**Kick-off: six-axis robot arm on a floor stand, with its gripping tool**

Our customer makes small metal parts, runs the machines itself and mends them with its own fitters. It wants an arm to load and unload the machines grouped round it, two shifts a day. We expect to build 400 a year.

**Work**
- Payload 7 kg at the flange, tool included. The tool handles small flat parts and turned parts in two sizes, up to 2 kg, without a tool change.
- Reach from the waist axis to the wrist centre: at least 900 mm. The waist turns at least 200° each way.
- The waist, shoulder and elbow reach 250°/s, the three wrist axes 300°/s.
- Repeatability ±0.05 mm.

**Place**
- Dry indoor hall, behind a fence; IP40.
- The shoulder axis stands 650 to 850 mm above the floor, level with the machine doors. The stand's foot fits a 500 × 650 mm bay.
- Arm alone at most 75 kg, for the site hoist; everything together at most 190 kg.

**Interfaces**
- Tool flange to ISO 9409-1-31.5-4-M5.
- The arm's base takes four M8 bolts on a 205 mm square, as on the customer's other mounts.
- Our existing controller supplies 200 V three-phase and signals through two leads with rectangular size 10B plugs. The site has air at 6 bar.

**Upkeep**
- Every motor comes out with hand tools while the arm stays on its stand.
- After a month without power the arm still knows its position.

We cut, bend, weld, turn, mill and grind in house. Regular suppliers cover castings, forgings, extrusions, mouldings, printed parts, gears, heat treatment, plating and electronics.

---

**What the load asks of each axis**

I put the 7 kg payload's centre 120 mm ahead of the flange. With 85 mm from wrist to flange, J5 holds 7 × 9.81 × 0.205 = 14 N m, and J4 about the same when the wrist is bent square. Stretched out, the payload alone puts 43 N m on J3 and 76 N m on J2. With links, drives and leads I estimate 84 and 223 N m, to be tested.

The waist lifts no weight, but it must start and stop about 20 kg m². At 288°/s (5 rad/s) that is ½ × 20 × 5² = 250 J, which its end stop has to face.

**Reach, and where the shoulder stands**

An upper arm of 485 mm and a forearm of 420 mm, offset by 50 mm, reach 908 mm from the shoulder. With the shoulder over the waist that would just do. I set it 95 mm ahead, which gives 1003 mm without longer links, so machines may stand a little out of line. The price is that the upper arm leans back only 90°.

**Forks instead of single-sided joints**

A single-sided arm is simpler to cast, but its side loads all go through one reducer's bearing. I hold the upper arm, elbow and wrist between two cheeks, with a reducer at one and a thin ball bearing at the other. The bearing sits on a hollow stub, which gives the harness a way through. The reducer locates the link; the second bearing finds its own place sideways.

**Six drives**

| Axis | Motor | Ratio | Rated / peak N m | Speed |
|---|---|---|---|---|
| J1 | 750 W | 120 | 208 / 395 | 288°/s |
| J2 | 750 W | 121 | 231 / 459 | 321°/s |
| J3 | 400 W | 100 | 92 / 178 | 360°/s |
| J4 | 100 W | 80 | 18.6 / 56 | 337°/s |
| J5 | 100 W | 80 | 18.6 / 29 | 450°/s |
| J6 | 50 W | 50 | 6 / 18 | 720°/s |

Rated torque is motor torque × ratio × efficiency; for J2, 2.39 × 121 × 0.8 = 231 N m. Strain wave units suit the repeatability, and five axes have them. At J2 the size 32 unit allows 217 N m on average, less than the 223 N m held, so J2 gets a cycloidal unit.

J2's motor lies inside the arm's hub, on the axis. In line with J3's reducer, a 400 W motor would end 234 mm from the arm's middle. Laid across the upper arm and joined by a belt, it fits under a cover that ends at 130 mm. J1 and J4 also have belts, because the harness needs their hollow centres. J5's belt lets its motor lie 108 mm back in the forearm. J6 is direct.

The screws carry the torque by friction. At J1, twelve M5 at an assumed 7 kN hold 12 × 7000 × 0.15 × 0.036 = 454 N m against 395; J2's twelve, on the same circle, need 7.1 kN each for its 459, more than assumed. The tightening of both has to be worked out; J1's heads press on cast aluminium, which settles. A diamond pin beside each reducer output's pilot clocks the link without fighting the pilot over distance.

**Stopping a waist that turns more than half way each way**

A fixed lug and peg cannot allow 200° each way. A loose ring on the base's neck can: the shoulder's lug meets a rubber buffer on the ring, drags the ring round, and the ring stops at a peg. The buffer begins to press at 243°, outside the controller's 240°. I estimate that it absorbs 150 J and the brake the rest; a crash test has to show it. J2 and J3 end on polyurethane pads and buffers. J4 to J6 have controller limits only.

**Leads that twist for two shifts a day**

An outside harness is easy to change but snags on machine doors, so the motors' leads run inside. Each twisting stretch lies between two fixed grips and stays within 360° per metre: at J1, 240° in 0.67 m. At J2 the leads roll in a flat loop under the right shoulder cover. The tool's own cable stays outside, where it can be changed without opening the arm. It needs taught limits.

**Castings, covers and sheet at 400 a year**

This volume pays for sand patterns and plastic moulds, but not for die-casting dies. Welded links would need many small pieces to form the forks and bearing seats.

The five moving links are A356 sand castings, heat treated to T6, with general walls of 6 to 8 mm, 1.5° draft and about 2 mm of stock on machined faces. The base does not move, so its weight costs no torque; it is cast iron, stiffer than aluminium.

The link covers are ABS mouldings on foam gaskets squeezed from 1.5 to 1 mm. Steel sleeves take the screws' load. Motor plates are laser-cut steel, slotted or shimmed to tension the belts. Stubs, adapters and flanges are turned, most of them with their locating diameters cut in one chucking.

**A stand that does not rock**

At J2's peak the upright arm also pushes back at the shoulder with an estimated 650 N, 750 mm up. That gives 459 + 490 N m, so I take 1000 N m at the floor. The anchor rows are 396 mm apart: 1000 / 0.396 = 2.5 kN on three M12 anchors.

A single column would carry this, but would close off the base's underside. Two frames of 80 × 120 × 4 mm tube, with four short posts between them, leave openings for a hand. Through these a key reaches the waist motor's plate, and the motor comes out on it, down through a notch in the base's bottom plate and a window of 128 × 90 mm in the stand's top plate. For the key alone 64 mm would do instead of 90, but the motor is 80 mm square, and the arm would have to be lifted off for it. The arm's bolts stand 102 mm to each side, over the rails, whose inner walls are 80 mm out; so their load does not cross the window. A lid under it closes the way in, for IP40; another mount has to close the base itself. The top plate's seat is milled after welding.

**Three grippers on one flange**

A parallel gripper and two three-jaw grippers sit on a milled aluminium ring, their headings 82° and 88° apart, so each can work while the others point away. The parallel gripper presses with 200 N a jaw, because it holds flat parts by friction alone: 60 N a jaw would hold 18 N, less than the 20 N that a 2 kg part weighs. With flat parts the controller keeps the acceleration to 5 m/s². The tool weighs about 4.4 kg. Valves and camera ride on its back plate.

**Putting together, and getting back in**

The stand is welded, milled and painted first. Base and waist drive follow, then shoulder, upper arm, elbow, forearm and wrist, then harness and covers. The motors of J2 to J5 lie under side or top covers, and J6's drive draws out of the wrist's nose. The waist belt is tensioned in place through a hatch. Three lithium cells keep the encoders' turn counts; they sit outside the 200 V box under their own cover.

**Check against the brief**

- Payload 7 kg: not shown yet. J2 is the thin place, at an estimated 223 of 231 N m rated, and J3 follows at 84 of 92. Both loads have to be worked out from the links' real masses, and the motors' heat tested.
- Parts of 2 kg: met by weight, as the tool leaves 2.6 kg. For turned parts the grip falls short at full speed: the small three-jaw gripper holds 3 × 130 × 0.15 = 58.5 N along their axis, but 2 kg in it, 1.27 m from the waist axis on the stretched arm, pull with 2 × 5² × 1.27 = 64 N at 288°/s. At the 250°/s asked for they still pull with 48 N, which leaves too little in hand, so this gripper needs more force. Met on paper for flat parts: the parallel gripper holds 2 × 200 × 0.15 = 60 N by friction, twice the 2 × (9.81 + 5) = 30 N that they ask at 5 m/s². Its grip on oily parts, and in an emergency stop, is to be tested.
- Reach 900 mm: met, 1003.
- Waist 200° each way: met by the bare arm, 240. With the tool's outside cable, which winds round the stand, to be tested.
- Speeds: met as top speeds; the slowest are 288°/s at J1 and 337°/s at J4. Lifting the stretched arm at 250°/s takes 223 × 4.4 / 0.8 = 1.2 kW from J2's 750 W motor, so it can only be done in short bursts; to be tested. Missed with flat parts on the stretched arm: 1.21 m from the waist axis, turning alone uses up their 5 m/s² at √(5 / 1.21) = 2.03 rad/s, or 116°/s. That needs fingers with a surer hold, or the customer's word on a lower speed, not yet asked for.
- Repeatability ±0.05 mm, IP40 and harness life: to be tested. Life of reducers, bearings and belts in two shifts: to be worked out from the duty cycle.
- Shoulder height 650 to 850 mm: met, 750. Foot in 500 × 650 mm: met, 450 × 570; the plugs overhang it by 24 mm, higher up.
- Mass: met by estimate, arm 67 of 75 kg and total 166 of 190 kg.
- Flange, bolt square, plugs, supply and air: met, with 31.5-4-M5, four M8 at 205 mm, two 10B, 200 V and 6 bar.
- Position after a month without power: met by estimate; six encoders at 0.3 mA use 1.3 Ah in 720 h, and the cells hold 7.2 Ah.
- Motors out with the arm in place: met for J2 to J6, with the arm propped, since each brake leaves with its motor, and at J2 with the lead loop untied and the grease drained. Met for J1, with the waist kept from turning: its motor leaves downward on its plate, whose 124 × 84 mm pass the window of 128 × 90 and, laid down, the gap of 160 × 120 between the posts. Only for the waist's reducer must the arm be lifted off; two pins set it back.

Other trade-offs remain. With this tool, J5 is held to ±100° instead of ±120°. A new J1 or J4 belt needs the harness drawn through it. J2's pads take only about 20 J, so arm and shoulder must be inspected after a full-speed crash. J2 needs deeper buffers for the arm's full energy at 321°/s, which has to be worked out; they may cost some of its swing. A plug in the forearm's ports needs a taught limit when the elbow is folded.

**Open points**

The model that follows does not have these yet, and they hold up its release:
- J2's deeper buffers, because a cracked arm could fall.
- More grip on flat and small turned parts at speed.

design.py (build123d, millimetres) builds the pieces and their assembly, and ends with product, the parts list, where each made piece names the folder of its shop programs. Its other words: bodies: what moves as one, the first standing still; joins: how the copies of a body hold; joints: a tree, each at 0 in the pose drawn; stops: copies that meet at the end of a range; couples: gears, screws, belts and cables; followers: pushed along until they touch; cables: drawn only; order: each copy with the way it comes from, and how far; show: about six seconds of the product at work; stands: false if it is held, hung or bolted down; mounted: what a wall, door or bench holds; pushed: stays until it is moved on; yearly: how many are made in a year; spec: the ratings, loads, sizes and flows of such a product; drives: what moves each axis; tools: tool points with their payload. Part 1 of 5:

FILE: design.py
"""Six-axis industrial arm of 7 kg payload, on a welded pedestal, with a three-gripper tool.

Each link has its own frame: x forward, y to the left, z up (the upper arm's z runs along it).
"""
import math
from collections import defaultdict, namedtuple
from contextlib import contextmanager
from functools import cache

from build123d import *


X, Y, Z = Vector(1, 0, 0), Vector(0, 1, 0), Vector(0, 0, 1)
UP = (Align.CENTER, Align.CENTER, Align.MIN)

# ---------------------------------------------------------------- axes
SHOULDER_AHEAD, SHOULDER_HIGH = 95, 350
UPPER_ARM, ELBOW_OFFSET, FOREARM, WRIST = 485, 50, 420, 85
POSE = {"J1": -56.5, "J2": -41.5, "J3": 154.5, "J4": 0, "J5": 0, "J6": 0}
# The ranges are the controller's limits. The offset shoulder lets J2 lean back 90 degrees only, so its 240 run on to 150.
RANGE = {"J1": (-240, 240), "J2": (-90, 150), "J3": (0, 162), "J4": (-200, 200), "J5": (-120, 120), "J6": (-360, 360)}

# ---------------------------------------------------------------- foundry, moulding and threads
DRAFT, STOCK, PRINT = 1.5, 2, 20  # degrees; machining stock; length of a core print
COVER_WALL, RIB = 3, 6
FOAM, GASKET = 1.5, 1  # a gasket as cut, and as squeezed down to its stops
BLEND, WIDE_BLEND, FOOT_BLEND, COLUMN_BLEND = 3, 8, 6, 20  # radii in the castings' inside corners
PITCH = {3: 0.5, 4: 0.7, 5: 0.8, 6: 1, 8: 1.25, 10: 1.5, 12: 1.75}
CLEAR = {3: 3.4, 4: 4.5, 5: 5.5, 6: 6.6, 8: 9, 12: 13.5}
HEAD = {3: 5.5, 4: 7, 5: 8.5, 6: 10, 8: 13, 12: 18}
KEY = {3: 2.5, 4: 3, 5: 4, 6: 5, 8: 6, 12: 10}
LEAD_IN, PILOT_PLAY, WIDE_PLAY, REAM_ROOM = 0.5, 0.04, 0.12, 1  # WIDE_PLAY: on made pilots over 100 across
SLEEVE = {3: 4.5, 4: 6}  # outer diameters of the steel sleeves under the covers' screws
ZERO_PIN = 5  # a gauge pin goes through both links of an axis where it stands at its zero

# Machined features. way points out of the metal, toward the spindle.
Flat = namedtuple("Flat", "way low high plane", defaults=[Plane.XY])  # all between two corners is milled away
Seat = namedtuple("Seat", "way at d depth fit root", defaults=[False, 0])  # a round recess or bore; a fit has a lead-in; root: the radius at its floor
Back = namedtuple("Back", "way at d bore")  # a face on the far side of a wall, cut through its bore
Collar = namedtuple("Collar", "way at neck d depth")  # a ring milled away round a neck that stays
Groove = namedtuple("Groove", "way path wide depth")  # along a line between two points, or an arc through three
# drill (through), counterbore, ream (blind), bottom (reamed down to the drill's cone), pin (reamed through), tap (blind) or through (tapped)
Holes = namedtuple("Holes", "way points d depth kind under", defaults=["drill", 0])
PRESS = 0.03  # the hole that holds a dowel is reamed so much under; the one that slips over it, to size
# Beside a close pilot or a round dowel stands a diamond pin: its two lands clock the piece, and leave the distance free.
Diamond = namedtuple("Diamond", "d long proud fit", defaults=["m6"])
SHANK_OVER = {"m6": 0, "p6": 0.02}  # on the diameter; a p6 shank is tight in an H7 hole
DIAMOND_PLAY, DIAMOND_LAND, DIAMOND_FLANK = 0.03, 0.25, 30  # off the head's diameter; a land's share of the diameter; degrees
DIAMOND_SUNK = 0.5  # the head begins so far under the face that holds the pin

# ---------------------------------------------------------------- bought drive units
# Strain wave units, greased for life; the hollow ones have non-contact seals on their input shafts
Reducer = namedtuple("Reducer", "name ratio od flange pcd screws m body depth out proud low bore shaft out_d out_pcd out_n out_m dowel in_d in_pcd in_m grams")  # dowel: its hole, across and deep
SIZE_32 = Reducer("high-torque hollow unit 32, 153 N m at 2000 rpm, 217 mean, 395 peak, 4800 rpm at most, bore 36", 80, 147, 11, 132, 12, 5, 115, 32.5, 25, 4, 39.5, 36, 44, 97, 72, 12, 5, (6, 8), 54, 45, 4, (3060, 900, 400))
SIZE_25 = Reducer("high-torque hollow unit 25, 82 N m at 2000 rpm, 113 mean, 178 peak, 5600 rpm at most, bore 29", 80, 115, 9, 102, 12, 4, 90, 27.5, 22, 4, 33.5, 29, 35, 76, 57, 12, 4, (5, 8), 42, 35.5, 3, (1428, 420, 190))
SIZE_20 = Reducer("hollow unit 20, 25 N m at 2000 rpm, 34 mean, 56 peak, 6500 rpm at most, bore 21", 50, 95, 8, 84, 12, 3, 74, 25.5, 20, 4, 31.5, 21, 26, 62, 46, 8, 4, (4, 8), 34, 27.5, 3, (938, 276, 125))
SIZE_17 = Reducer("flat unit 17, 15 N m at 2000 rpm, 19 mean, 29 peak, 7300 rpm at most, bore 14", 80, 80, 6, 72, 12, 3, 62, 6, 14, 2, 12, 14, 20, 52, 40, 8, 3, (3, 5), 34, 27.5, 3, (330, 130, 60))
OUTPUT_PILOT, INPUT_THREAD = 3, 5.5  # how deep an output enters its link; the threads of an input
J5_SPIGOT = (28, 4)  # the flat unit centres its link on a spigot instead
# The shoulder's unit is cycloidal. Its input gear rides on the motor's shaft and meets the unit by its teeth alone.
CYCLOID = Reducer("245 N m rated, 612 peak, 57 rpm out at most", 121, 145, 16, 132, 12, 5, 113, 35, 27, 4, None, 32, 24, 97, 72, 12, 5, (6, 8), 30, None, None, (1850, 1950, 120))
GEAR_HUB, GEAR_LONG, GREASE_WAYS = 28.5, 38.5, (0, 24)  # the input gear; how far from the axis grease goes in and out
J6_RATIO, J6_OD, J6_LONG, J6_PCD, J6_OUT_D, J6_SPIGOT, J6_OUT_SPIGOT = 50, 56, 31, 48, 38, 36, (22, 2)
# An output's pin is pressed into the piece that it clocks, and slips into the output, so that no bearing takes the press.
# J1 and J2 share a size; J3's stands out little, to pass the upper arm's cheek.
PIN_6, PIN_5, PIN_4, PIN_3, J6_PIN = Diamond(6, 16, 7), Diamond(5, 10, 4), Diamond(4, 16, 7), Diamond(3, 10, 4.5), Diamond(5, 8, 4, "p6")
PIN_PRESS = 0.02  # their holes are reamed so much under, but for the flange's, which stays H7

# Thin section ball bearings in the second cheeks. The reducer locates the link, so each outer ring finds its own place.
# J2's seat is too wide for the boring head
Bearing = namedtuple("Bearing", "bore outer wide ball balls kilonewtons grams grip play")  # grip and play: on the diameters
J2_BEARING = Bearing(140, 156, 8, 4, 72, 8, 190, 0.04, WIDE_PLAY)
J3_BEARING = Bearing(50, 66, 8, 4, 28, 5, 75, 0.02, 0.02)
J5_BEARING = Bearing(40, 52, 7, 3, 28, 3.4, 32, 0.02, 0.02)
BEARING_SHOULDER = 4  # on the diameter

# The motors are the short built-in types of robot makers, with standard flanges and shafts
Motor = namedtuple("Motor", "watts torque frame flange long pilot spigot pcd m shaft shaft_long key key_high grams")
MOTOR_750 = Motor(750, 2.39, 80, 8, 112, 70, 3, 90, 6, 19, 30, 6, 2.5, (2250, 150, 600))
MOTOR_400 = Motor(400, 1.27, 60, 7, 118, 50, 3, 70, 5, 14, 30, 5, 2, (1300, 100, 300))
MOTOR_100 = Motor(100, 0.32, 40, 5, 92, 30, 2.5, 46, 4, 8, 22, 3, 1.2, (500, 50, 100))
J6_MOTOR_D, J6_MOTOR_LONG, J6_MOTOR_PILOT, J6_MOTOR_PCD, J6_SHAFT, J6_SHAFT_LONG = 38, 84, 20, 29, 8, 18
# Lip seals (shaft, outside, wide) keep the grease of J2 and J6 out of their motors. Both run on the ground collars of the shafts.
J2_SEAL, J6_SEAL, SEAL_GRIP = (24, 35, 7), (12, J6_MOTOR_PILOT, 4), 0.3  # the grip of lip and rim, on the diameter

# Belt stages: a made wheel on the reducer, a bought pulley on the motor.
Stage = namedtuple("Stage", "reducer motor pitch wide belt_teeth wheel_teeth pulley_teeth recess web hub_d hub_long set_screw")
J1_STAGE = Stage(SIZE_32, MOTOR_750, 5, 15, 70, 48, 32, 5, 12, 38, 8, (5, 8))
J3_STAGE = Stage(SIZE_25, MOTOR_400, 5, 9, 106, 40, 32, 5, 6, 34, 8, (4, 8))
J4_STAGE = Stage(SIZE_20, MOTOR_100, 3, 6, 69, 48, 30, 4, 4, 21, 6, (3, 5))
J5_STAGE = J4_STAGE._replace(reducer=SIZE_17, belt_teeth=120, pulley_teeth=48)
# HTD 5M and 3M: pitch line to a wheel's tips and to the belt's back; the groove's radius, depth, flank angle and tip radius; the belt's tooth
Tooth = namedtuple("Tooth", "land back groove deep flank tip round high")
TOOTH = {5: Tooth(0.57, 1.2, 1.6, 2.16, 6, 0.48, 1.49, 2.06), 3: Tooth(0.38, 0.8, 0.91, 1.28, 15, 0.26, 0.87, 1.17)}


def pitch_radius(stage, teeth):
    return stage.pitch * teeth / math.tau


def centres(stage):
    """The distance between the axes at which the belt is taut."""
    r1, r2, c = pitch_radius(stage, stage.wheel_teeth), pitch_radius(stage, stage.pulley_teeth), 100
    for _ in range(20):
        a = math.asin((r1 - r2) / c)
        c = (stage.pitch * stage.belt_teeth - r1 * (math.pi + 2 * a) - r2 * (math.pi - 2 * a)) / (2 * math.cos(a))
    return c


def facing(at, way):
    return Plane(origin=Vector(at), x_dir=Y if abs(way.X) > 0.99 else X - way * way.X, z_dir=way)


def ring(at, way, pcd, count, start=0):
    turns = [math.radians(start + 360 * k / count) for k in range(count)]
    return [facing(at, way).from_local_coords((pcd / 2 * math.cos(t), pcd / 2 * math.sin(t), 0)) for t in turns]


def side(points, y):
    """Points (x, z) of a link's side, at y."""
    return [Vector(x, y, z) for x, z in points]


def polar(length, degrees):
    return Vector(length * math.cos(math.radians(degrees)), length * math.sin(math.radians(degrees)))


def tangent(a, b):
    """The angle of the outward normal of the line that runs from one circle (u, v, radius) of an outline to the next."""
    run = Vector(b[:2]) - Vector(a[:2])
    return math.degrees(math.atan2(run.Y, run.X) - math.acos((a[2] - b[2]) / run.length))


def dowel_hole(unit, face_at, way, web):
    """Through a link's web; it holds the pin for a reducer's output, whose face looks along way."""
    return Holes(-way, ring(face_at, way, unit.out_pcd, 1, 180 / unit.out_n), unit.dowel[0], web + 1, "pin", PIN_PRESS)


# ---------------------------------------------------------------- pedestal
PLATE, RAIL_WIDE, RAIL_HIGH, RAIL_WALL, POST_HIGH = 20, 80, 120, 4, 120
FRAME_X, FRAME_Y, FRAME_BACK = 320, 410, -7  # over the rails; its middle lies behind the waist axis
PEDESTAL = 2 * PLATE + 2 * RAIL_HIGH + POST_HIGH
FLOOR_X, FLOOR_Y = 450, 570
SKIM, SKIM_HALF = 0.5, 132  # the robot's seat, milled flat after welding
GUSSET_OUT, GUSSET_HIGH, GUSSET_T, GUSSET_Y = 55, 105, 8, 100
EYES = [(sx * 138, sy * 178) for sx in (-1, 1) for sy in (-1, 1)]
ANCHORS = [(sx * 198, y) for sx in (-1, 1) for y in (-255, 0, 255)]

# ---------------------------------------------------------------- base and connector box
FOOT, FOOT_HIGH, FOOT_BOLTS = 245, 22, 205
COLUMN_R, BASE_HIGH, BASE_WALL, BASE_REAR, REAR_HALF = 107, 162, 8, -128, 90
NECK_R, J1_SEAT, COLUMN_DRAFT = 75, 185, 1.2
BASE_DOWEL = (8, 20)  # with a diamond pin, it sets the arm on the pedestal
BASE_PIN = Diamond(*BASE_DOWEL, BASE_DOWEL[1] / 2)
BASE_DOWELS = Holes(-Z, [Vector(0, s * 112, 0) for s in (-1, 1)], BASE_DOWEL[0], BASE_DOWEL[1] / 2 + 1, "ream")
J1_ZERO_AT = -121
J1_ZERO = Holes(Z, [Vector(J1_ZERO_AT, 0, BASE_HIGH - 2)], ZERO_PIN, 10, "ream")
# The waist's stop: a lug inside the skirt meets a rubber buffer, and through it drives the dog of a loose ring round, until the
# tooth under the dog ends at a peg. Four screws in the neck keep the ring down. A wider tooth narrows the range.
STOP_SEAT, STOP_T, STOP_NECK, STOP_RIM, STOP_R = BASE_HIGH + 1, 8, 148, 83, 100
STOP_AT, STOP_TRAVEL = 243, 160  # degrees each way: the waist where the buffer begins to press, and the ring's share of that
STOP_LUG, STOP_LUG_WIDE, STOP_LUG_R, STOP_LUG_LOW = 40, 14, 80, STOP_SEAT + STOP_T + 3  # a lug's face from the front, and its width, in degrees
STOP_DOG, STOP_BUFFER = (28, 31, 20), (79.5, 102, 20)  # long, high, thick; inner and outer radius, thick
PEG, PEG_R, PEG_OUT = (10, 30), 89, STOP_T - 1
PEG_HOLE = Holes(Z, [Vector(PEG_R, 0, STOP_SEAT)], PEG[0], PEG[1] - PEG_OUT, "ream", 0.02)  # iron bears less interference
KEEPER_HOLES = [Holes(polar(1, angle), [polar(STOP_NECK / 2, angle) + Z * (STOP_SEAT + STOP_T + 0.5 + HEAD[4] / 2)], 4, 9, "tap") for angle in range(45, 360, 90)]
# The waist's belt is seen, gauged and drawn tight through a hatch on the left. A key reaches the four screws of the
# motor's plate from inside the pedestal, through a window in its top and a notch in the bottom plate; plate and motor
# come out the same way. A lid closes the window from below.
HATCH, HATCH_UP, HATCH_PAD_Y, HATCH_COVER, HATCH_T = (70, 96), 76, COLUMN_R + 3, (94, 120), 2  # on a flat of the casting, so far up from its root
HATCH_FACE = (Pos(0, HATCH_PAD_Y, FOOT_HIGH - 4) * Rot(COLUMN_DRAFT - 90, 0, 0) * Pos(0, -HATCH_UP, 0)) * Plane.XY
HATCH_SCREWS = [(u, v) for u in (-41, 41) for v in (-54, 54)]
HATCH_HOLES = Holes(HATCH_FACE.z_dir, [HATCH_FACE.from_local_coords(p) for p in HATCH_SCREWS], 4, 9, "tap")
MOTOR_WINDOW, PEDESTAL_LID = (128, 90, 24), (146, 106, 7)  # wide, long, corner radius
J1_MOTOR = Vector(-centres(J1_STAGE), 0, 118)
J1_PLATE_T = 6
BOLT_POINTS = [Vector(sx * FOOT_BOLTS / 2, sy * FOOT_BOLTS / 2, FOOT_HIGH - 2) for sx in (-1, 1) for sy in (-1, 1)]
J1_HOLES = Holes(Z, ring((0, 0, J1_SEAT), Z, SIZE_32.pcd, 12), 5, 11, "tap")
J1_PLATE_HOLES = Holes(-Z, [Vector(J1_MOTOR.X + dx, y, J1_MOTOR.Z + J1_PLATE_T) for dx in (-16, 20) for y in (-52, 52)], 5, 12, "tap")
BOTTOM_T, BOTTOM_SEAT = 2, 5
BOTTOM_HOLES = Holes(-Z, [Vector(x, s * y, BOTTOM_SEAT) for x, y in ((-75, 76), (53, 75)) for s in (-1, 1)], 4, 9, "tap")
BOX_HOLES = Holes(-X, [Vector(BASE_REAR, y, z) for y in (-77, 77) for z in (22, 142)], 4, BASE_WALL + 4, "through")
BATTERY_BOARD, BOARD_T, BOARD_HOLE_IN, STANDOFF = (70, 44), 1.6, 4.5, 6
ENCODER_PLUGS, CONTROLLER_PLUG, CELL_PLUG = [(11 * k - 27.5, -3) for k in range(6)], (0, 13), (-16, -16)
BATTERY_BOARD_Z = 112
CABLE_WINDOW_Y, CABLE_WINDOW_Z, CABLE_WINDOW = 53, 70, (20, 62)
BASE_EARTH = Holes(-X, [Vector(BASE_REAR, 0, 80)], 4, BASE_WALL + 4, "through")


def board_holes(size):
    return [(sx * (size[0] / 2 - BOARD_HOLE_IN), sy * (size[1] / 2 - BOARD_HOLE_IN)) for sx in (-1, 1) for sy in (-1, 1)]


BATTERY_HOLES = Holes(-X, [Vector(BASE_REAR, u, BATTERY_BOARD_Z + v) for u, v in board_holes(BATTERY_BOARD)], 3, BASE_WALL + 4, "through")
BASE_CUTS = [
    Flat(-Z, (-160, -160, -10), (160, 160, 0)),
    *[Seat(-Z, p - Z * 5, 19, 5) for h in (J1_PLATE_HOLES, BOTTOM_HOLES) for p in h.points],
    J1_PLATE_HOLES, BOTTOM_HOLES, BASE_DOWELS, Holes(-Z, [Vector(p.X, p.Y, 0) for p in BOLT_POINTS], CLEAR[8], FOOT_HIGH),
    Flat(Z, (-100, -100, J1_SEAT), (100, 100, J1_SEAT + 10)),
    Seat(Z, (0, 0, J1_SEAT), SIZE_32.body, 33, True), J1_HOLES,
    Collar(Z, (0, 0, J1_SEAT), STOP_NECK, 2 * STOP_R + 8, J1_SEAT - STOP_SEAT), PEG_HOLE, J1_ZERO, *KEEPER_HOLES, HATCH_HOLES,
    *[Seat(Z, p + Z * 4, 20, 4) for p in BOLT_POINTS],
    Flat(-X, (BASE_REAR - 12, -110, -10), (BASE_REAR, 110, BASE_HIGH + 10)), BOX_HOLES, BATTERY_HOLES, BASE_EARTH,
]

BOX_FACE, BOX_FLANGE, BOX_HALF, BOX_WALL, BOX_REAR = BASE_REAR - GASKET, 9, 66, 4.5, -216
BOX_LOW, BOX_HIGH, BOX_KNEE, BOX_SLOPE = 6, 158, 114, 37  # the top falls at BOX_SLOPE to the rear face
SOCKET_Y, SOCKET_Z, SOCKET_HOLES_AT, SOCKET_CUTOUT = 27, 62, (32, 83), (35, 66)  # heavy-duty housing, size 10B
SOCKET_HOLES = Holes(-X, [Vector(BOX_REAR, y + sy * SOCKET_HOLES_AT[0] / 2, SOCKET_Z + sz * SOCKET_HOLES_AT[1] / 2) for y in (-SOCKET_Y, SOCKET_Y) for sy in (-1, 1) for sz in (-1, 1)], 4, 9, "through")
BLOCK_AT, BLOCK_SEAT, BLOCK_PITCH = Vector(-186, -BOX_HALF + 0.5, 58), (62, 58), 44
BLOCK_HOLES = Holes(-Y, [BLOCK_AT + Z * (s * BLOCK_PITCH / 2) for s in (-1, 1)], 3, 10, "through")
BLOCK_PORT = Holes(-Y, [BLOCK_AT], 16, 10)
BOX_TOP = Plane(origin=(BOX_REAR, 0, BOX_KNEE), x_dir=-Y, z_dir=Z * polar(1, BOX_SLOPE).X - X * polar(1, BOX_SLOPE).Y)
SLOPE_HOLES = Holes(BOX_TOP.z_dir, [BOX_TOP.from_local_coords((48, along, 0)) for along in (44, 58)], 3, 8, "through")
# The cells stand outside the box's left wall, under a cover of their own, away from the 200 V terminals.
CELL_D, CELL_LONG, CELL_PITCH, HOLDER_PITCH, CELL_COVER_PITCH, CELLS_BACK = 14.5, 50, 16, 66, 92, 47
BOX_LEFT = Plane(origin=(BOX_FACE - 2 - CELLS_BACK, BOX_HALF + 3 - CELLS_BACK * math.tan(math.radians(DRAFT)), 76), x_dir=Z, z_dir=polar(1, 90 + DRAFT))
HOLDER_HOLES, CELL_COVER_HOLES = (Holes(BOX_LEFT.z_dir, [BOX_LEFT.from_local_coords((s * pitch / 2, 0, 0)) for s in (-1, 1)], 3, 8, "through") for pitch in (HOLDER_PITCH, CELL_COVER_PITCH))
CELL_PORT_AT = Vector(33, 17)
CELL_PORT = Holes(BOX_LEFT.z_dir, [BOX_LEFT.from_local_coords(CELL_PORT_AT)], 8, 8)
BOX_CUTS = [
    Flat(X, (BOX_FACE, -110, -10), (BOX_FACE + 10, 110, 175)),
    Holes(X, [p - X * GASKET for p in BOX_HOLES.points], CLEAR[4], BOX_FLANGE + 2),
    Flat(-X, (BOX_REAR - 10, -90, -10), (BOX_REAR, 90, 140)), SOCKET_HOLES,
    Flat(-Y, (BOX_REAR - 15, -90, -10), (BLOCK_AT.X + BLOCK_SEAT[0] / 2, BLOCK_AT.Y, 175)), BLOCK_HOLES, BLOCK_PORT,
    SLOPE_HOLES, HOLDER_HOLES, CELL_COVER_HOLES, CELL_PORT,
]

# ---------------------------------------------------------------- shoulder
# Outlines are circles (x, z, radius), anticlockwise, joined by tangents; a negative radius is a hollow.
J2_AT = Vector(SHOULDER_AHEAD, 0, SHOULDER_HIGH)
TABLE_R, SKIRT, J1_OUT, FLOOR_T, ROOF = 114.5, BASE_HIGH + 2, J1_SEAT + SIZE_32.out, 18, 262
FLOOR_FLAT, FLOOR_EDGE, ROOT_R = 60, 9, 1  # the floor is thickest out to this radius, and thins toward the skirt
SHOULDER_GAP, CHEEK_WALL, SHOULDER_FACE, SHOULDER_OVER = 83, 8, 115, 136  # half widths
CHEEK_R, CHEEK_FOOT = 98, 198
CHEEK = [(SHOULDER_AHEAD, SHOULDER_HIGH, CHEEK_R), (10, CHEEK_FOOT + 36, 36), (50, CHEEK_FOOT + 36, 36)]
CHEEK_ROOT = [(SHOULDER_AHEAD, SHOULDER_HIGH, CHEEK_R + 4), (-20, 226, 36), (84, 222, 36)]
CHEEK_POCKET = [(SHOULDER_AHEAD, SHOULDER_HIGH, CHEEK_R - 8), (14, 248, 27), (62, 248, 27)]
BROW, CHIN = (42, ROOF), (132, 152)  # the slope on which the arm ends its way forward
SHOULDER_SLOT = [(ROOF - 320, ROOF), BROW, CHIN, (222, 270), (222, 470), (ROOF - 320, 470)]
CREASE_AT, CREASE_LEAN, CREASE_DEEP, CREASE_WIDE = (62, SHOULDER_HIGH), 12, 9, 16
SHOULDER_SCREWS = [(54, 429), (144, 432), (185, 349), (7, 350), (139, 271), (68, 210), (-20, 241), (-13, 260)]
COVER_RIBS = [(96, 119, 360), (60, 72, 274)]  # from, to, height
BACK_SLOPE, BACK_AT = 37, Vector(-78, 0, 233)
BACK_PLANE = Plane(origin=BACK_AT, x_dir=polar(1, BACK_SLOPE).X * X + polar(1, BACK_SLOPE).Y * Z, z_dir=Z * polar(1, BACK_SLOPE).X - X * polar(1, BACK_SLOPE).Y)
BACK_COVER = [(14, 64, 15), (-8, 44, 22), (-12, 0, 30), (-8, -44, 22), (14, -64, 15)]
BACK_WINDOW, BACK_HIGH, BACK_SCREWS = (30, 84), 9, [(18, -72), (18, 72), (-35, 0)]
ACCESS_D, LID, LID_T = 82, (84, 120), 2  # the hatch over the waist's screws
LID_SEAT = ROOF - 1
LID_HOLES = Holes(Z, [Vector(x, y, LID_SEAT) for x in (-8, 24) for y in (-52, 52)], 4, 10, "through")
STOP_PAD, REAR_PADS, FRONT_PADS = (25, 5), (-29, 45), (83, 18)  # buffers at both ends of J2: x, and y each side
ZERO_LUG = (17, 16, 12)  # on the skirt, over the base's zero hole: how far it stands out, wide, high
SHOULDER_ZERO = Holes(-Z, [Vector(J1_ZERO_AT, 0, SKIRT)], ZERO_PIN, ZERO_LUG[2] + 1, "pin")
J2_OUT, J2_FLANGE_SEAT, J2_FLANGE_BORE, J2_FLANGE_D, J2_FLANGE_T = 81, 93, 106, 138, 10
J2_FLANGE_PCD = 122
J2_FLANGE_HOLES = Holes(Y, ring(J2_AT + Y * J2_FLANGE_SEAT, Y, J2_FLANGE_PCD, 8), 6, 12, "through")
J2_FLANGE_PIN = Holes(Y, ring(J2_AT + Y * J2_FLANGE_SEAT, Y, J2_FLANGE_PCD, 1, 22.5), CYCLOID.dowel[0], 12, "pin", PRESS)
TUBE_SEAT, POCKET_FLOOR, J2_BEARING_FACE, J2_BEARING_PAD = 46, SHOULDER_GAP + CHEEK_WALL, 93.5, 184
J2_ZERO_R = 81
J2_ZERO = Holes(Y, [J2_AT + Vector(0, POCKET_FLOOR, J2_ZERO_R)], ZERO_PIN, CHEEK_WALL + 1, "pin")
CLAMP_HOLES = [Holes(Y * s, side([(10, 298), (30, 273), (94, 249)], s * POCKET_FLOOR), CLEAR[6], CHEEK_WALL + 2) for s in (-1, 1)]  # for the mill's fixture
SPARE_TAPS = [(-42, 246), (-42, 227)]  # for a transport bracket or a cable guide; screws keep them clean
J2_PAD_FACE = J2_BEARING_FACE + 2.5
SHOULDER_EARTH = Holes(-Y, side([(45, 279)], -J2_PAD_FACE), 4, J2_PAD_FACE - SHOULDER_GAP + 2, "through")

# A clamp of the harness: its foot's place, the way off the wall, the way along the leads.
Clamp = namedtuple("Clamp", "at way along")
CLAMP_SCREW, CLAMP_FOOT, TRUNK_HIGH, BUNDLE_HIGH, BRANCH_HIGH = 10, 2, 18, 14, 11  # screw from the loop; the loops' middles over the wall


def clamp_tap(clamp, wall):
    return Holes(clamp.way, [clamp.at + clamp.along * CLAMP_SCREW], 4, wall + 2, "through")


SHOULDER_CLAMP = Clamp(Vector(56, -POCKET_FLOOR, 250), -Y, Vector(0.9, 0, 0.44).normalized())
# Under the right cover the harness lies flat, as a band of two layers. It runs round inside a fence, turns back in a rolling
# bend, and winds on the loop guide's drum. The layers slide on each other, and each lead keeps to one plane.
DRUM, FENCE_R, FENCE_WALL, BAND_LOW, BAND_WIDE, BAND_T, LAYERS = 50, 82, 3, 106.5, 22.5, 7, (2, 5.5)  # LAYERS: their middles from drum and fence
LOOP_START, LOOP_BEND, LOOP_TIE, FENCE_ENDS = -82, (-18, -21), -115, (-87, -5)  # angles: the fence's tie, each layer's bend as drawn, the drum's tie
FENCE_FEET = (-96, -77)
FENCE_HOLES = Holes(-Y, [J2_AT + Vector(p.X, -J2_PAD_FACE, p.Y) for p in (polar(J2_BEARING_PAD / 2 - 1, angle) for angle in FENCE_FEET)], 3, SHOULDER_EARTH.depth, "through")

# ---------------------------------------------------------------- upper arm
J3_AT = Vector(0, 0, UPPER_ARM)
HUB_R, HUB_HALF, ARM_HALF, ARM_WALL, ARM_EDGE = 85, 80, 78, 8, 30
ARM_GAP, ARM_TRAY, ARM_FACE, ARM_OVER = 66, 77, 104, 130  # half widths
ARM = [(0, 0, 80), (20, 52, 61), (262, 305, -217), (0, UPPER_ARM, 83)]
ARM_COVER = [(0, UPPER_ARM, 75), (-35, 298, 40), (-20, 308, 42)]
# The fork's slot runs out in a scoop in the arm's front, in which the folded forearm rolls with its covers and fittings.
ARM_SLOT = [(-105, 406), (-30, 401), (-11, 377), (12, 332), (27, 285), (70, 134), (105, 400), (105, 590), (-105, 590)]
ARM_SCREWS = [(10, 560), (66, 463), (31, 361), (-38, 266), (-76, 378), (-70, 490)]
BADGE_AT, BADGE, BADGE_LEAN = (17, 409), (44, 17), 72
J2_SEAT = J2_OUT - CYCLOID.out
ADAPTER_FLANGE, ADAPTER_D, J2_MOTOR_Y, ADAPTER_FLOOR, HUB_RING = 6, 123, 10, 8, 13
J2_HOLES = Holes(Y, ring((0, J2_SEAT - ADAPTER_FLANGE, 0), Y, CYCLOID.pcd, 12), 5, HUB_RING + 1, "through")
HUB_END, J2_STUB_SEAT, J2_STUB_BORE, J2_STUB_PCD = 68, 76.5, 118, 130  # the hub's right wall and the stub on it
J2_STUB_HOLES = Holes(-Y, ring(-Y * J2_STUB_SEAT, -Y, J2_STUB_PCD, 8, 22.5), 4, J2_STUB_SEAT - HUB_END + 1, "through")
ARM_J2_ZERO = Holes(Y, [Vector(0, HUB_HALF, J2_ZERO_R)], ZERO_PIN, 8, "ream")
J3_OUT = -61
J3_SEAT = J3_OUT - SIZE_25.out
J3_HOLES = Holes(-Y, ring(J3_AT + Y * (J3_SEAT + SIZE_25.flange), -Y, SIZE_25.pcd, 12), 4, 10, "through")
J3_BELT_LEAN, J3_PLATE_T, J3_PLATE_SEAT = 10, 5, -94
J3_MOTOR = Vector(-polar(centres(J3_STAGE), J3_BELT_LEAN).Y, J3_PLATE_SEAT, UPPER_ARM - polar(centres(J3_STAGE), J3_BELT_LEAN).X)
J3_PLATE_HOLES = Holes(-Y, side([(-56, 354), (17, 354), (-18, 392)], J3_PLATE_SEAT), 5, 11, "tap")
J3_STUB_SEAT, J3_STUB_SPIGOT, J3_STUB_FLANGE, J3_STUB_BORE, J3_STUB_PCD = ARM_TRAY - 1, 68, (112, 8), 42, 96
J3_STUB_HOLES = Holes(Y, ring(J3_AT + Y * J3_STUB_SEAT, Y, J3_STUB_PCD, 6), 5, J3_STUB_SEAT - ARM_GAP + 1, "through")
J3_ZERO_ANGLE = -150  # the zero holes meet at J3 = 90
ARM_J3_ZERO = Holes(Y, ring(J3_AT + Y * J3_STUB_SEAT, Y, J3_STUB_PCD, 1, J3_ZERO_ANGLE), ZERO_PIN, J3_STUB_HOLES.depth, "pin")
ARM_CLAMP = Clamp(Vector(-20, ARM_TRAY, 410), Y, Z)
# The J3 motor's flying leads end in two connectors on the floor of the left tray, beside the earth's lug.
J3_CONNECTORS, CONNECTOR, CONNECTOR_EAR = side([(-48, 384), (15, 384)], ARM_TRAY), (36, 12, 12), 11
CONNECTOR_HOLES = Holes(Y, [p + X * CONNECTOR_EAR for p in J3_CONNECTORS], 4, ARM_TRAY - ARM_GAP + 2, "through")
ARM_EARTH = CONNECTOR_HOLES._replace(points=side([(-2, 400)], ARM_TRAY))

# ---------------------------------------------------------------- elbow and forearm; the J4 axis is x
J3_ON_ELBOW, J5_AT = Vector(0, 0, -ELBOW_OFFSET), Vector(FOREARM, 0, 0)
FORE_HALF, FORE_EDGE, FORE_WALL, SEAM, SEAM_GAP = 64, 40, 6, 237, 1.5
ELBOW = [(0, -ELBOW_OFFSET, 72), (176, -325, -250), (330, -20, 38), (330, 18, 38), (18, 10, 50)]
DECK, DECK_END, DECK_T, DECK_WINDOW = 39, 204, 7, (17, 198, 28)  # the window: from, to, half width
ELBOW_SCREWS = [(x, s * 55) for x in (15, 100, 190) for s in (-1, 1)]
J4_SEAT, BULKHEAD = 222, 10
J4_OUT = J4_SEAT + SIZE_20.out
J4_HOLES = Holes(X, ring((J4_SEAT, 0, 0), X, SIZE_20.pcd, 12), 3, BULKHEAD + 1, "through")
J4_MOTOR, J4_BRACKET_T = Vector(172, 0, -centres(J4_STAGE)), 5
J4_SHIM = 2  # under the bracket; a pack from 0 to 4 sets the belt
J4_PORT = Seat(Y, (190, FORE_HALF, -15), 36, FORE_WALL + 2)  # to the belt, for a finger and a gauge
J4_BRACKET_HOLES = Holes(Z, [Vector(x, y, DECK) for x in (135, 149) for y in (-35, 35)], 4, DECK_T + 2, "through")
GUIDE_X, GUIDE_T, GUIDE_HOLE = 124, 2, 25  # the bracket that holds the harness on the roll's axis
GUIDE_HOLES = Holes(Z, [Vector(GUIDE_X - 14, y, DECK) for y in (-35, 35)], 4, DECK_T + 2, "through")
SIGNAL_BOARD, SIGNAL_BOARD_X, SIGNAL_PLUGS = (46, 80), 67, [(-14, 0), (17, 0)]
SIGNAL_HOLES = Holes(Z, [Vector(SIGNAL_BOARD_X + u, v, DECK) for u, v in board_holes(SIGNAL_BOARD)], 3, DECK_T + 2, "through")
# Two clamps hang from a bridge over the deck's window: one ends the twist of J3, the other that of J4.
BRIDGE_X, BRIDGE, BRIDGE_T = 32, (18, 82), 5
BRIDGE_HOLES = Holes(Z, [Vector(BRIDGE_X, y, DECK) for y in (-35, 35)], 4, DECK_T + 2, "through")
ELBOW_CLAMPS = [Clamp(Vector(BRIDGE_X - CLAMP_SCREW / 2, y, DECK), -Z, X) for y in (13, -16)]
ELBOW_EARTH = BRIDGE_HOLES._replace(points=[Vector(96, -38, DECK)])
ELBOW_COVER_HOLES = Holes(Z, [Vector(x, y, DECK) for x, y in ELBOW_SCREWS], 3, 7, "tap")
ELBOW_WEB, ELBOW_CLIP = 10, Vector(221, 0, 56)
J3_OUT_HOLES = Holes(-Y, ring(J3_ON_ELBOW + Y * J3_OUT, -Y, SIZE_25.out_pcd, 12), CLEAR[4], ELBOW_WEB + 1)
J3_DOWEL = dowel_hole(SIZE_25, J3_ON_ELBOW + Y * J3_OUT, Y, ELBOW_WEB)
J3_BEARING_END, ELBOW_PAD = FORE_HALF - 2 - J3_BEARING.wide, 50  # the bearing's inner side, and the pad round it
ELBOW_ZERO = Holes(Y, ring(J3_ON_ELBOW + Y * FORE_HALF, Y, J3_STUB_PCD, 1, J3_ZERO_ANGLE), ZERO_PIN, 8, "ream")


def elbow_face(k, along):
    """On the straight that follows circle k of the elbow's outline, so far from the circle where it ends."""
    x, z, r = ELBOW[(k + 1) % len(ELBOW)]
    out = polar(1, tangent(ELBOW[k], (x, z, r)))
    normal, back = Vector(out.X, 0, out.Y), Vector(out.Y, 0, -out.X)
    return Plane(origin=Vector(x, 0, z) + normal * r + back * along, x_dir=back, z_dir=normal)


def elbow_on_arm(j3):
    return Pos(J3_AT) * Rot(0, j3 - 90, 0) * Pos(0, 0, ELBOW_OFFSET)


# J3 ends on two pairs of buffers that screw into the upper arm from outside. Folded, the elbow's bulkhead meets one pair in a
# pocket of the arm's front; stretched, its thick rear wall meets the other on a nose between the cheeks
BUFFER, BUFFER_STUD, BUFFER_Y, BUFFER_POCKET, J3_STOPS = (30, 25), (8, 10), 21, 38, (-10, 162.3)
REAR_FACE, BELLY_FACE, REAR_WALL = elbow_face(4, 37), elbow_face(1, 113), 12
NOSE_SEAT, POCKET_SEAT = (Plane(elbow_on_arm(j3) * face.offset(BUFFER[1]).location).reverse() for face, j3 in zip((REAR_FACE, BELLY_FACE), J3_STOPS))
BUFFER_HOLES = [Holes((seat.z_dir + Y * s * lean).normalized(), [seat.origin + (Y * s - seat.z_dir * lean) * BUFFER_Y], BUFFER_STUD[0], BUFFER_STUD[1] + 1, "tap")
                for seat, lean in ((NOSE_SEAT, math.tan(math.radians(DRAFT))), (POCKET_SEAT, 0)) for s in (-1, 1)]
# An M10 eye bolt in the elbow's rear wall lifts the arm, which hangs upright with J2 at -12 and J3 folded.
LIFT_SEAT = Seat(REAR_FACE.z_dir, REAR_FACE.origin - REAR_FACE.x_dir * 5, 25, 1.5)
LIFT_HOLE, LIFT_BOSS = Holes(LIFT_SEAT.way, [LIFT_SEAT.at - LIFT_SEAT.way * LIFT_SEAT.depth], 10, 18, "through"), 24


def roll_zero(x, way):
    """Half of a slot under the roll's seam."""
    return Groove(way, [Vector(x, 0, z) for z in (-64, -78)], 6, 8)


ELBOW_CUTS = [
    Seat(-Y, J3_ON_ELBOW - Y * FORE_HALF, SIZE_25.out_d + PILOT_PLAY, OUTPUT_PILOT, True), J3_DOWEL,
    Seat(-Y, J3_ON_ELBOW + Y * J3_OUT, 44, ELBOW_WEB + 3), Back(-Y, J3_ON_ELBOW + Y * (J3_OUT + ELBOW_WEB), 67, 44), J3_OUT_HOLES,
    Seat(Y, J3_ON_ELBOW + Y * FORE_HALF, J3_BEARING.outer + J3_BEARING.play, FORE_HALF - ELBOW_PAD + 1, True), ELBOW_ZERO, J4_PORT, LIFT_SEAT, LIFT_HOLE,
    Flat(Z, (-80, -90, DECK), (DECK_END, 90, DECK + 40)), ELBOW_COVER_HOLES, J4_BRACKET_HOLES, GUIDE_HOLES, SIGNAL_HOLES, BRIDGE_HOLES, ELBOW_EARTH, Seat(Z, ELBOW_CLIP + Z * 3, 18, 3),
    Flat(X, (SEAM, -90, -90), (SEAM + 10, 90, 90)), Seat(X, (SEAM, 0, 0), SIZE_20.od + 2, SEAM - J4_SEAT),
    Seat(X, (J4_SEAT, 0, 0), SIZE_20.body, SIZE_20.depth + 1.5, True), J4_HOLES, roll_zero(SEAM, X),
]

FORE_START, FORE_FACE, FORE_GAP, CROTCH, FORE_WEB = SEAM + SEAM_GAP, 37, 30.5, 352, 10
FORE = [(FOREARM, 0, 49), (170, 24, 38), (170, -34, 38), (340, -20, 40)]
FORE_SCREWS = [(FORE_START + 7, 0), (300, 60), (300, -66), (372, 56), (372, -60)]
CROTCH_HOLE, J4_TUBE_SEAT = 55, 34
J4_OUT_HOLES = Holes(-X, ring((J4_OUT, 0, 0), -X, SIZE_20.out_pcd, 8), CLEAR[4], FORE_WEB + 1)
J4_DOWEL = dowel_hole(SIZE_20, X * J4_OUT, X, FORE_WEB)
J5_OUT = -29
J5_SEAT = J5_OUT - SIZE_17.out
J5_HOLES = Holes(-Y, ring(J5_AT - Y * FORE_FACE, -Y, SIZE_17.pcd, 12), 3, 8, "through")
J5_BELT_LEAN, J5_PLATE_T = 6.5, 5
J5_MOTOR = Vector(FOREARM - polar(centres(J5_STAGE), J5_BELT_LEAN).X, -FORE_FACE, -polar(centres(J5_STAGE), J5_BELT_LEAN).Y)
J5_PLATE_HOLES = Holes(-Y, side([(282, 2), (282, -26), (343, -9)], -FORE_FACE), 4, 8, "through")
STUB_SPIGOT, STUB_FLANGE, STUB_BORE, STUB_PCD, BEARING_FLOAT = 54, (71, 3), 32, 63, 0.4
J5_ZERO_AT, J5_ZERO_PIN = (-41, -9), 4  # from the wrist's axis
FORE_ZERO = Holes(Y, [J5_AT + p for p in side([J5_ZERO_AT], FORE_FACE)], J5_ZERO_PIN, 8, "pin")
# One clamp over the J5 motor ends the twist of J4
ROLL_CLAMP, FORE_CLAMP = Clamp(Vector(308, -FORE_GAP, 26), Y, X), Clamp(Vector(350, FORE_FACE, 29), Y, X)
FORE_EARTH = Holes(Y, side([(360, -28)], FORE_FACE), 4, FORE_FACE - FORE_GAP + 2, "through")
STUB_HOLES = Holes(Y, ring(J5_AT + Y * FORE_FACE, Y, STUB_PCD, 4, 45), 3, 8, "through")
SERVICE_PORTS = [(268, 16), (268, -4), (268, -24)]  # two air fittings and the hand's socket, on the left cover

# ---------------------------------------------------------------- wrist and flange; the J6 axis is x
WRIST_HALF, WRIST_R, NOSE_D, NOSE, WRIST_WEB = 29, 39, 57, 37, 5.5
WRIST_SIDE = [(0, 0, WRIST_R), (-29, 0, 32)]
WRIST_LIGHTENING = [(-4, 0, 31), (-26, 0, 26)]
J6_ADAPTER_T, FLANGE_T = 8, 9
J6_SEAT = NOSE + J6_ADAPTER_T
J5_OUT_HOLES = Holes(-Y, ring((0, J5_OUT, 0), -Y, SIZE_17.out_pcd, 8), CLEAR[3], WRIST_WEB + 1)
J6_HOLES = Holes(X, ring((NOSE, 0, 0), X, J6_PCD, 8, 22.5), 3, 7.5, "tap")
BEARING_FLOOR = WRIST_HALF - J5_BEARING.wide - BEARING_FLOAT
J5_PILOT, J5_DOWEL = Seat(-Y, (0, J5_OUT, 0), J5_SPIGOT[0] + PILOT_PLAY, WRIST_WEB + 3.5, True), dowel_hole(SIZE_17, Y * J5_OUT, Y, WRIST_WEB)
WRIST_CUTS = [
    Flat(-Y, (-70, -40, -60), (60, -WRIST_HALF, 60)),
    J5_PILOT, J5_OUT_HOLES, J5_DOWEL,
    Flat(Y, (-70, WRIST_HALF, -60), (60, 40, 60)), Holes(Y, side([J5_ZERO_AT], WRIST_HALF), J5_ZERO_PIN, 6, "ream"),
    Seat(Y, (0, WRIST_HALF, 0), J5_BEARING.outer + J5_BEARING.play, WRIST_HALF - BEARING_FLOOR, True), Seat(Y, (0, BEARING_FLOOR, 0), 48, BEARING_FLOOR - J5_OUT - WRIST_WEB),
    Flat(X, (NOSE, -45, -45), (NOSE + 10, 45, 45)), Seat(X, (NOSE, 0, 0), J6_MOTOR_D + PILOT_PLAY, 18, True), J6_HOLES,
]
FLANGE_D, FLANGE_RECESS, FLANGE_PCD, FLANGE_PIN = 40, (20, 4), 31.5, 5  # ISO 9409-1-31.5-4-M5; a gauge on its pin finds the zero of J6
FLANGE_SCREWS = (75, 105, 165, 195, 255, 285)  # angles between the tool's threads
FLANGE_PIN_DEEP = 6  # the pin holes of output and tool; the flange's own takes a pin from each side

# ---------------------------------------------------------------- tool
TOOL_ADAPTER, TOOL_PCD, TOOL_T, TOOL_DOWEL = (56, 24), 42, 5, (4, 12)
TOOL_DOWEL_ANGLES = (22, 158)  # uneven, so that the frame goes on one way only
TOOL_PIN = Diamond(*TOOL_DOWEL, TOOL_DOWEL[1] / 2)
TOOL_BACK = TOOL_T + TOOL_ADAPTER[0] / 2  # from the plate's back to the flange's axis
Gripper = namedtuple("Gripper", "name jaws d high stroke pcd newtons grams")
GRIPPERS = [
    Gripper("parallel", 2, 56, 46, 5, 26, 200, 420),
    Gripper("small three-jaw", 3, 72, 56, 5, 36, 130, 480),
    Gripper("large three-jaw", 3, 130, 62, 8, 44, 400, 1700),
]
# Where each gripper stands on the frame, and its heading; the frame's outline runs through these seats
TOOL_SEATS = [((38, 56), 103), ((102, 76), 15), ((132, -20), -67)]
TOOL_POCKET, TOOL_SCREWS = [(32, -35), (74, -28), (140, 0), (92, 46), (62, 46), (32, 39)], [(30, -37), (94, -27), (97, 56), (56, 53)]
JAW, FINGER, GRIPPER_GRIP = (20, 10, 12), (20, 10, 26), 22
CAMERA_AT, VALVES_AT, CAMERA_TURN = Vector(46, -70), Vector(80, 4), TOOL_SEATS[2][1] + 180  # the camera looks along the large gripper
HOSE_D = 12
HOSE_BIGHT, HOSE_BEND = 245, 80  # the slack that the roll takes up: how far it stands out to the wrist's left, and its radius


# ================================================================ forms
def outline(circles, inset=0.0):
    """A closed run of arcs and tangents round the circles, drawn in by inset."""
    normals = [tangent(a, b) for a, b in zip(circles, circles[1:] + circles[:1])]
    circles = [(Vector(u, v), r - inset) for u, v, r in circles]
    edges = []
    for k, (centre, r) in enumerate(circles):
        come, go, (onward, ro) = normals[k - 1], normals[k], circles[(k + 1) % len(circles)]
        sweep = (go - come) % 360 - 360 * (r < 0)
        edges.append(Edge.make_three_point_arc(*(centre + polar(r, t) for t in (come, come + sweep / 2, go))))
        edges.append(Edge.make_line(centre + polar(r, go), onward + polar(ro, go)))
    return Wire(edges)

def oblong(u, v, wide, high, r):
    return [(u + su * (wide / 2 - r), v + sv * (high / 2 - r), r) for su, sv in ((1, 1), (-1, 1), (-1, -1), (1, -1))]


def corners(points, r):
    """The circles that round each corner of an anticlockwise polygon."""
    circles = []
    for before, here, after in zip(points[-1:] + points[:-1], points, points[1:] + points[:1]):
        a, b = (Vector(before) - Vector(here)).normalized(), (Vector(after) - Vector(here)).normalized()
        centre = Vector(here) + (a + b).normalized() * (r / math.sin(math.radians(a.get_angle(b) / 2)))
        circles.append((centre.X, centre.Y, r if b.cross(a).Z > 0 else -r))
    return circles


def on_rim(circles, inset, points):
    """Each point, moved onto the line that runs inset inside the outline."""
    rim = outline(circles, inset)
    return [tuple(round(v, 1) for v in tuple(rim.closest_points(Vertex(u, v, 0))[0])[:2]) for u, v in points]


def prism(circles, low, high, plane=Plane.XZ, inset=0.0, draft=DRAFT):
    """The outline from level low to level high over the plane, drawing in by the draft. Levels over Plane.XZ are -y."""
    shrink = abs(high - low) * math.tan(math.radians(draft))
    if not draft:
        return Solid.extrude(plane.offset(low) * Face(outline(circles, inset)), plane.z_dir * (high - low))
    return Solid.make_loft([plane.offset(low) * outline(circles, inset), plane.offset(high) * outline(circles, inset + shrink)], ruled=True)


def pillow(circles, low, high, edge, power=3.5, wall=0.0, plane=Plane.XZ, past=0.0):
    """The outline at level low, crowned over to a flat at level high. With wall: the room inside, which starts past below it."""
    least, rise, lean = 0.35, high - low, math.tan(math.radians(DRAFT))
    top = (1 - least**power) ** (1 / power)
    shares = [top * (1 - (1 - k / 200) ** 2) for k in range(201)]
    fine = [Vector(edge * (1 - (1 - s**power) ** (1 / power)) + lean * rise * s, rise * s / top) for s in shares]
    run = [0.0]
    for a, b in zip(fine, fine[1:]):
        run.append(run[-1] + (b - a).length)
    wires = []
    for k in range(10):
        i = min(range(201), key=lambda n: abs(run[n] - run[-1] * k / 9))
        along = (fine[min(i + 1, 200)] - fine[max(i - 1, 0)]).normalized()
        level = -past if k == 0 else rise - wall if k == 9 else fine[i].Y - wall * along.X
        wires.append(plane.offset(low + level) * outline(circles, fine[i].X + wall * along.Y))
    return Solid.make_loft(wires)


def slot(points, wide):
    """Along a line between two points, or an arc through three."""
    with BuildSketch(mode=Mode.PRIVATE) as sketch:
        if len(points) == 2:
            SlotCenterPoint((points[0] + points[1]) / 2, points[1], wide)
        else:
            SlotArc(Edge.make_three_point_arc(*points), wide)
    return sketch.face()


def sector(inner, outer, middle, half):
    """A piece of a ring about the origin, half an angle each side of middle."""
    near, far = ([polar(r, middle + k * half) for k in (-1, 0, 1)] for r in (inner, outer))
    return Face(Wire([Edge.make_three_point_arc(*near), Edge.make_line(near[2], far[2]), Edge.make_three_point_arc(*far), Edge.make_line(far[0], near[0])]))


def other_side(shape):
    return shape.mirror(Plane.XZ)


def both(shape):
    return shape.fuse(other_side(shape))


def rod(at, way, d, long, draft=0.0):
    shrink = long * math.tan(math.radians(draft))
    return Solid.make_cone(d / 2, d / 2 - shrink, long, facing(at, way)) if draft else Solid.make_cylinder(d / 2, long, facing(at, way))


def block(low, high):
    return Solid.make_box(*(Vector(high) - Vector(low)), Plane(origin=low))


def beyond(x, way=1):
    """All that lies past x, where a casting ends; the end is drafted both ways from the parting."""
    lean = way * 200 * math.tan(math.radians(DRAFT))
    return Solid.extrude(Face(Wire.make_polygon([(x - lean + lean / 3, y, -300) if abs(y) == 200 else (x + lean / 3 + far, y, -300) for y, far in ((0, 0), (200, 0), (199, 400 * way), (-199, 400 * way), (-200, 0))])), Z * 600)


def removed(cut):
    """The metal that a machined feature takes away."""
    if isinstance(cut, Flat):
        return [block(cut.low, cut.high).moved(cut.plane.location)]
    if isinstance(cut, Back):
        return [rod(cut.at, -cut.way, cut.d, 2 * STOCK)]
    if isinstance(cut, Collar):
        return [spun([(cut.neck / 2, 0), (cut.neck / 2, -cut.depth), (cut.d / 2, -cut.depth), (cut.d / 2, 0)]).moved(facing(cut.at, cut.way).location)]
    if isinstance(cut, Groove):
        top = facing(cut.path[0], cut.way)
        return [Solid.extrude(top * slot([top.to_local_coords(p) for p in cut.path], cut.wide), -cut.way * cut.depth)]
    if isinstance(cut, Seat):
        r = cut.d / 2
        mouth = [(r, -LEAD_IN), (r + LEAD_IN, 0)] if cut.fit else [(r, 0)]
        recess = spun([(0, 0), (0, -cut.depth), (r, -cut.depth), *mouth])
        return [(rounded(recess, -Z, cut.root) if cut.root else recess).moved(facing(cut.at, cut.way).location)]
    r = (cut.d - cut.under) / 2
    if cut.kind in ("tap", "ream"):
        core, deep = (r - PITCH[cut.d] / 2, drilled_depth(cut)) if cut.kind == "tap" else (cut.d / 2 - 0.1, cut.depth + REAM_ROOM)
        shape = spun([(0, 0), (0, -deep - core * math.tan(math.radians(20))), (core, -deep), (core, -cut.depth), (r, -cut.depth), (r, 0)])
    else:
        shape = spun([(0, 0), (0, -cut.depth - r * math.tan(math.radians(31)) * (cut.kind == "bottom")), (r, -cut.depth), (r, 0)])
    return [shape.moved(facing(p, cut.way).location) for p in cut.points]


def drilled_depth(holes):
    return holes.depth + 3 * PITCH[holes.d]


def chamfered(profile):
    """A half section (r, z); a third number breaks that corner."""
    points = []
    for before, here, after in zip(profile[-1:] + profile[:-1], profile, profile[1:] + profile[:1]):
        corner = Vector(here[:2])
        ends = [corner + (Vector(p[:2]) - corner).normalized() * here[2] for p in (before, after)] if len(here) > 2 else [corner]
        points += [(p.X, p.Y) for p in ends]
    return points


def spun(profile):
    return Solid.revolve(Face(Wire.make_polygon([(r, 0, z) for r, z in chamfered(profile)])), 360, Axis.Z)


def machined(blank, cuts):
    with BuildPart() as piece:
        add(blank)
        for cut in cuts:
            add(removed(cut), mode=Mode.SUBTRACT)
    return piece.part


def turned(profile, cuts=()):
    with BuildPart() as piece:
        with BuildSketch(Plane.XZ):
            Polygon(*chamfered(profile), align=None)
        revolve(axis=Axis.Z)
        for cut in cuts:
            add(removed(cut), mode=Mode.SUBTRACT)
    return piece.part


# ================================================================ castings
Casting = namedtuple("Casting", "outside core prints")


def poured(casting):
    return casting.outside.cut(casting.core)


def inside_corners(part):
    """The edges along which two faces meet in a hollow."""
    sides = defaultdict(list)
    for face in part.faces():
        for edge in face.edges():
            sides[edge].append(face.normal_at(edge @ 0.5))
    creases = [(edge, *normals) for edge, normals in sides.items() if len(normals) == 2]
    return ShapeList(edge for edge, a, b in creases if a.get_angle(b) > 12 and part.solid().is_inside(edge @ 0.5 + (a - b).normalized() * 0.3))


def rounded(core, way, r=BLEND):
    """A core, rounded off at its far end along way."""
    return core.fillet(r, core.faces().sort_by(Axis((0, 0, 0), way))[-1].edges())


@cache
def base_casting():
    flat, inner = Plane.XY, COLUMN_R - BASE_WALL
    rear = oblong((BASE_REAR - 5.5) / 2, 0, 5.5 - BASE_REAR, 2 * REAR_HALF + 6, 12)
    with BuildPart() as outside:
        pad = [(s * HATCH_COVER[0] / 2, HATCH_PAD_Y - 6, 6) for s in (1, -1)]
        add(prism([(0, 0, COLUMN_R + 2), *pad], FOOT_HIGH - 4, BASE_HIGH, flat, draft=COLUMN_DRAFT))
        add(prism(rear, -STOCK, BASE_HIGH - 2, flat, draft=COLUMN_DRAFT))
        add(prism(oblong(0, 0, FOOT, FOOT, 20), -STOCK, FOOT_HIGH - 4, flat))
        fillet(inside_corners(outside.part).filter_by_position(Axis.Z, FOOT_HIGH + 10, BASE_HIGH - 10), COLUMN_BLEND)
        fillet(inside_corners(outside.part).filter_by_position(Axis.Z, FOOT_HIGH - 5, FOOT_HIGH), FOOT_BLEND)
        add([rod((p.X, p.Y, 10), Z, 37, FOOT_HIGH - 10, 5) for p in BOLT_POINTS])
        add(rod((0, 0, BASE_HIGH - 4), Z, 2 * NECK_R + 2.5, J1_SEAT + STOCK - BASE_HIGH + 4, COLUMN_DRAFT))
        add(rod((0, 0, BASE_HIGH - 1), Z, 2 * STOP_R + 3, STOP_SEAT + STOCK - BASE_HIGH + 1, 5))  # the stop ring's seat
    inside = oblong((BASE_REAR + BASE_WALL) / 2, 0, -BASE_REAR - BASE_WALL, 2 * (REAR_HALF - BASE_WALL), 8)
    room = rounded(rod((0, 0, -STOCK), Z, 2 * inner + 2, BASE_HIGH - BASE_WALL + STOCK, COLUMN_DRAFT), Z).fuse(rounded(prism(inside, -STOCK, BASE_HIGH - BASE_WALL - 1, flat, draft=0), Z))
    under = rod((0, 0, -STOCK), -Z, 2 * inner + 2, PRINT, 5)
    neck = rod((0, 0, BASE_HIGH - 20), Z, SIZE_32.body - 2 * STOCK, J1_SEAT - BASE_HIGH + 20 + PRINT, DRAFT)
    behind = prism(oblong(BASE_REAR - 10, 0, 32, 140, 5), -STOCK, 110, flat).cut(outside.part)
    beside = prism(oblong(0, COLUMN_R + 13, HATCH[0] + 18, 40, 5), -STOCK, HATCH_FACE.origin.Z + HATCH[1] / 2 + 4, flat).cut(outside.part)
    with BuildPart() as core:
        add([room, under, neck, behind, beside, prism(oblong(0, 0, *HATCH, 12), -26, 8, HATCH_FACE, draft=0)])
        for y in (-CABLE_WINDOW_Y, CABLE_WINDOW_Y):
            add(prism(oblong(y, CABLE_WINDOW_Z, *CABLE_WINDOW, 8), BASE_REAR - 12, BASE_REAR + BASE_WALL + 4, Plane.YZ, draft=0))
        add([rod(p - Z * STOCK, Z, 16, 40, -3) for p in J1_PLATE_HOLES.points], mode=Mode.SUBTRACT)
        add([rod(p - Z * STOCK, Z, 17, 18) for p in BOTTOM_HOLES.points], mode=Mode.SUBTRACT)
        add([rod(h.points[0], -Z, 2 * h.d + 6, h.depth + 7) for h in (PEG_HOLE, J1_ZERO)], mode=Mode.SUBTRACT)
        rib = both(prism(corners([(inner + 8, 85), (inner + 8, BASE_HIGH), (SIZE_32.body / 2, BASE_HIGH)], 1), 0, RIB / 2, draft=0))
        add([rib.rotate(Axis.Z, angle) for angle in (-90, -30, 30)], mode=Mode.SUBTRACT)
    return Casting(outside.part, core.part, [under, neck, behind, beside])


def make_base():
    return machined(poured(base_casting()), BASE_CUTS)


def box_shape(wall):
    """The connector box without its flange, or the room inside it; it is drawn toward the rear."""
    front, rear = BOX_FACE + (STOCK + 1 if wall else -2), BOX_REAR + (wall + 1 if wall else -STOCK)
    shape = prism(oblong(0, (BOX_LOW + BOX_HIGH) / 2, 2 * BOX_HALF + 6, BOX_HIGH - BOX_LOW - 4, 12), front, rear, Plane.YZ, inset=wall)
    return shape.split(BOX_TOP.offset(-wall), Keep.BOTTOM)


@cache
def box_casting():
    middle, front = (BOX_LOW + BOX_HIGH) / 2, BOX_FACE + STOCK
    flange = prism(oblong(0, middle, 2 * REAR_HALF - 2, BOX_HIGH - BOX_LOW + 4, 8), front, BOX_FACE - BOX_FLANGE, Plane.YZ)
    prints = [prism(oblong(y, SOCKET_Z, SOCKET_CUTOUT[0] + 2, SOCKET_CUTOUT[1] + 2, 5), BOX_REAR + 9, BOX_REAR - PRINT, Plane.YZ, draft=3) for y in (-SOCKET_Y, SOCKET_Y)]
    prints.append(prism(oblong(0, middle, 2 * BOX_HALF + 12, BOX_HIGH - BOX_LOW, 12), front, front + PRINT, Plane.YZ, draft=5))
    with BuildPart() as outside:
        add([box_shape(0), flange])
        fillet(inside_corners(outside.part), BLEND)
    bosses = [rod(p, Y, 10, BLOCK_HOLES.depth - 2) for p in BLOCK_HOLES.points]
    return Casting(outside.part, rounded(box_shape(BOX_WALL + 1), -X).cut(*bosses).fuse(*prints), prints)


def make_connector_box():
    return machined(poured(box_casting()), BOX_CUTS)


SHOULDER_RIM = on_rim(CHEEK, 8, SHOULDER_SCREWS)
BACK_RIM = on_rim(BACK_COVER, 6.5, BACK_SCREWS)
SHOULDER_COVER_HOLES = {s: Holes(Y * s, side(SHOULDER_RIM, s * SHOULDER_FACE), 4, 9, "tap") for s in (-1, 1)}
BACK_HOLES = Holes(BACK_PLANE.z_dir, [BACK_PLANE.from_local_coords((u, v, 0)) for u, v in BACK_RIM], 3, 16, "through")
J1_OUT_HOLES = Holes(-Z, ring((0, 0, J1_OUT), -Z, SIZE_32.out_pcd, 12), CLEAR[5], FLOOR_T + 1)
J1_DOWEL = dowel_hole(SIZE_32, Z * J1_OUT, Z, FLOOR_T)
PLUG_FACE = 104
PLUG_HOLES = Holes(-Y, side(SPARE_TAPS, -PLUG_FACE), 5, 8, "tap")
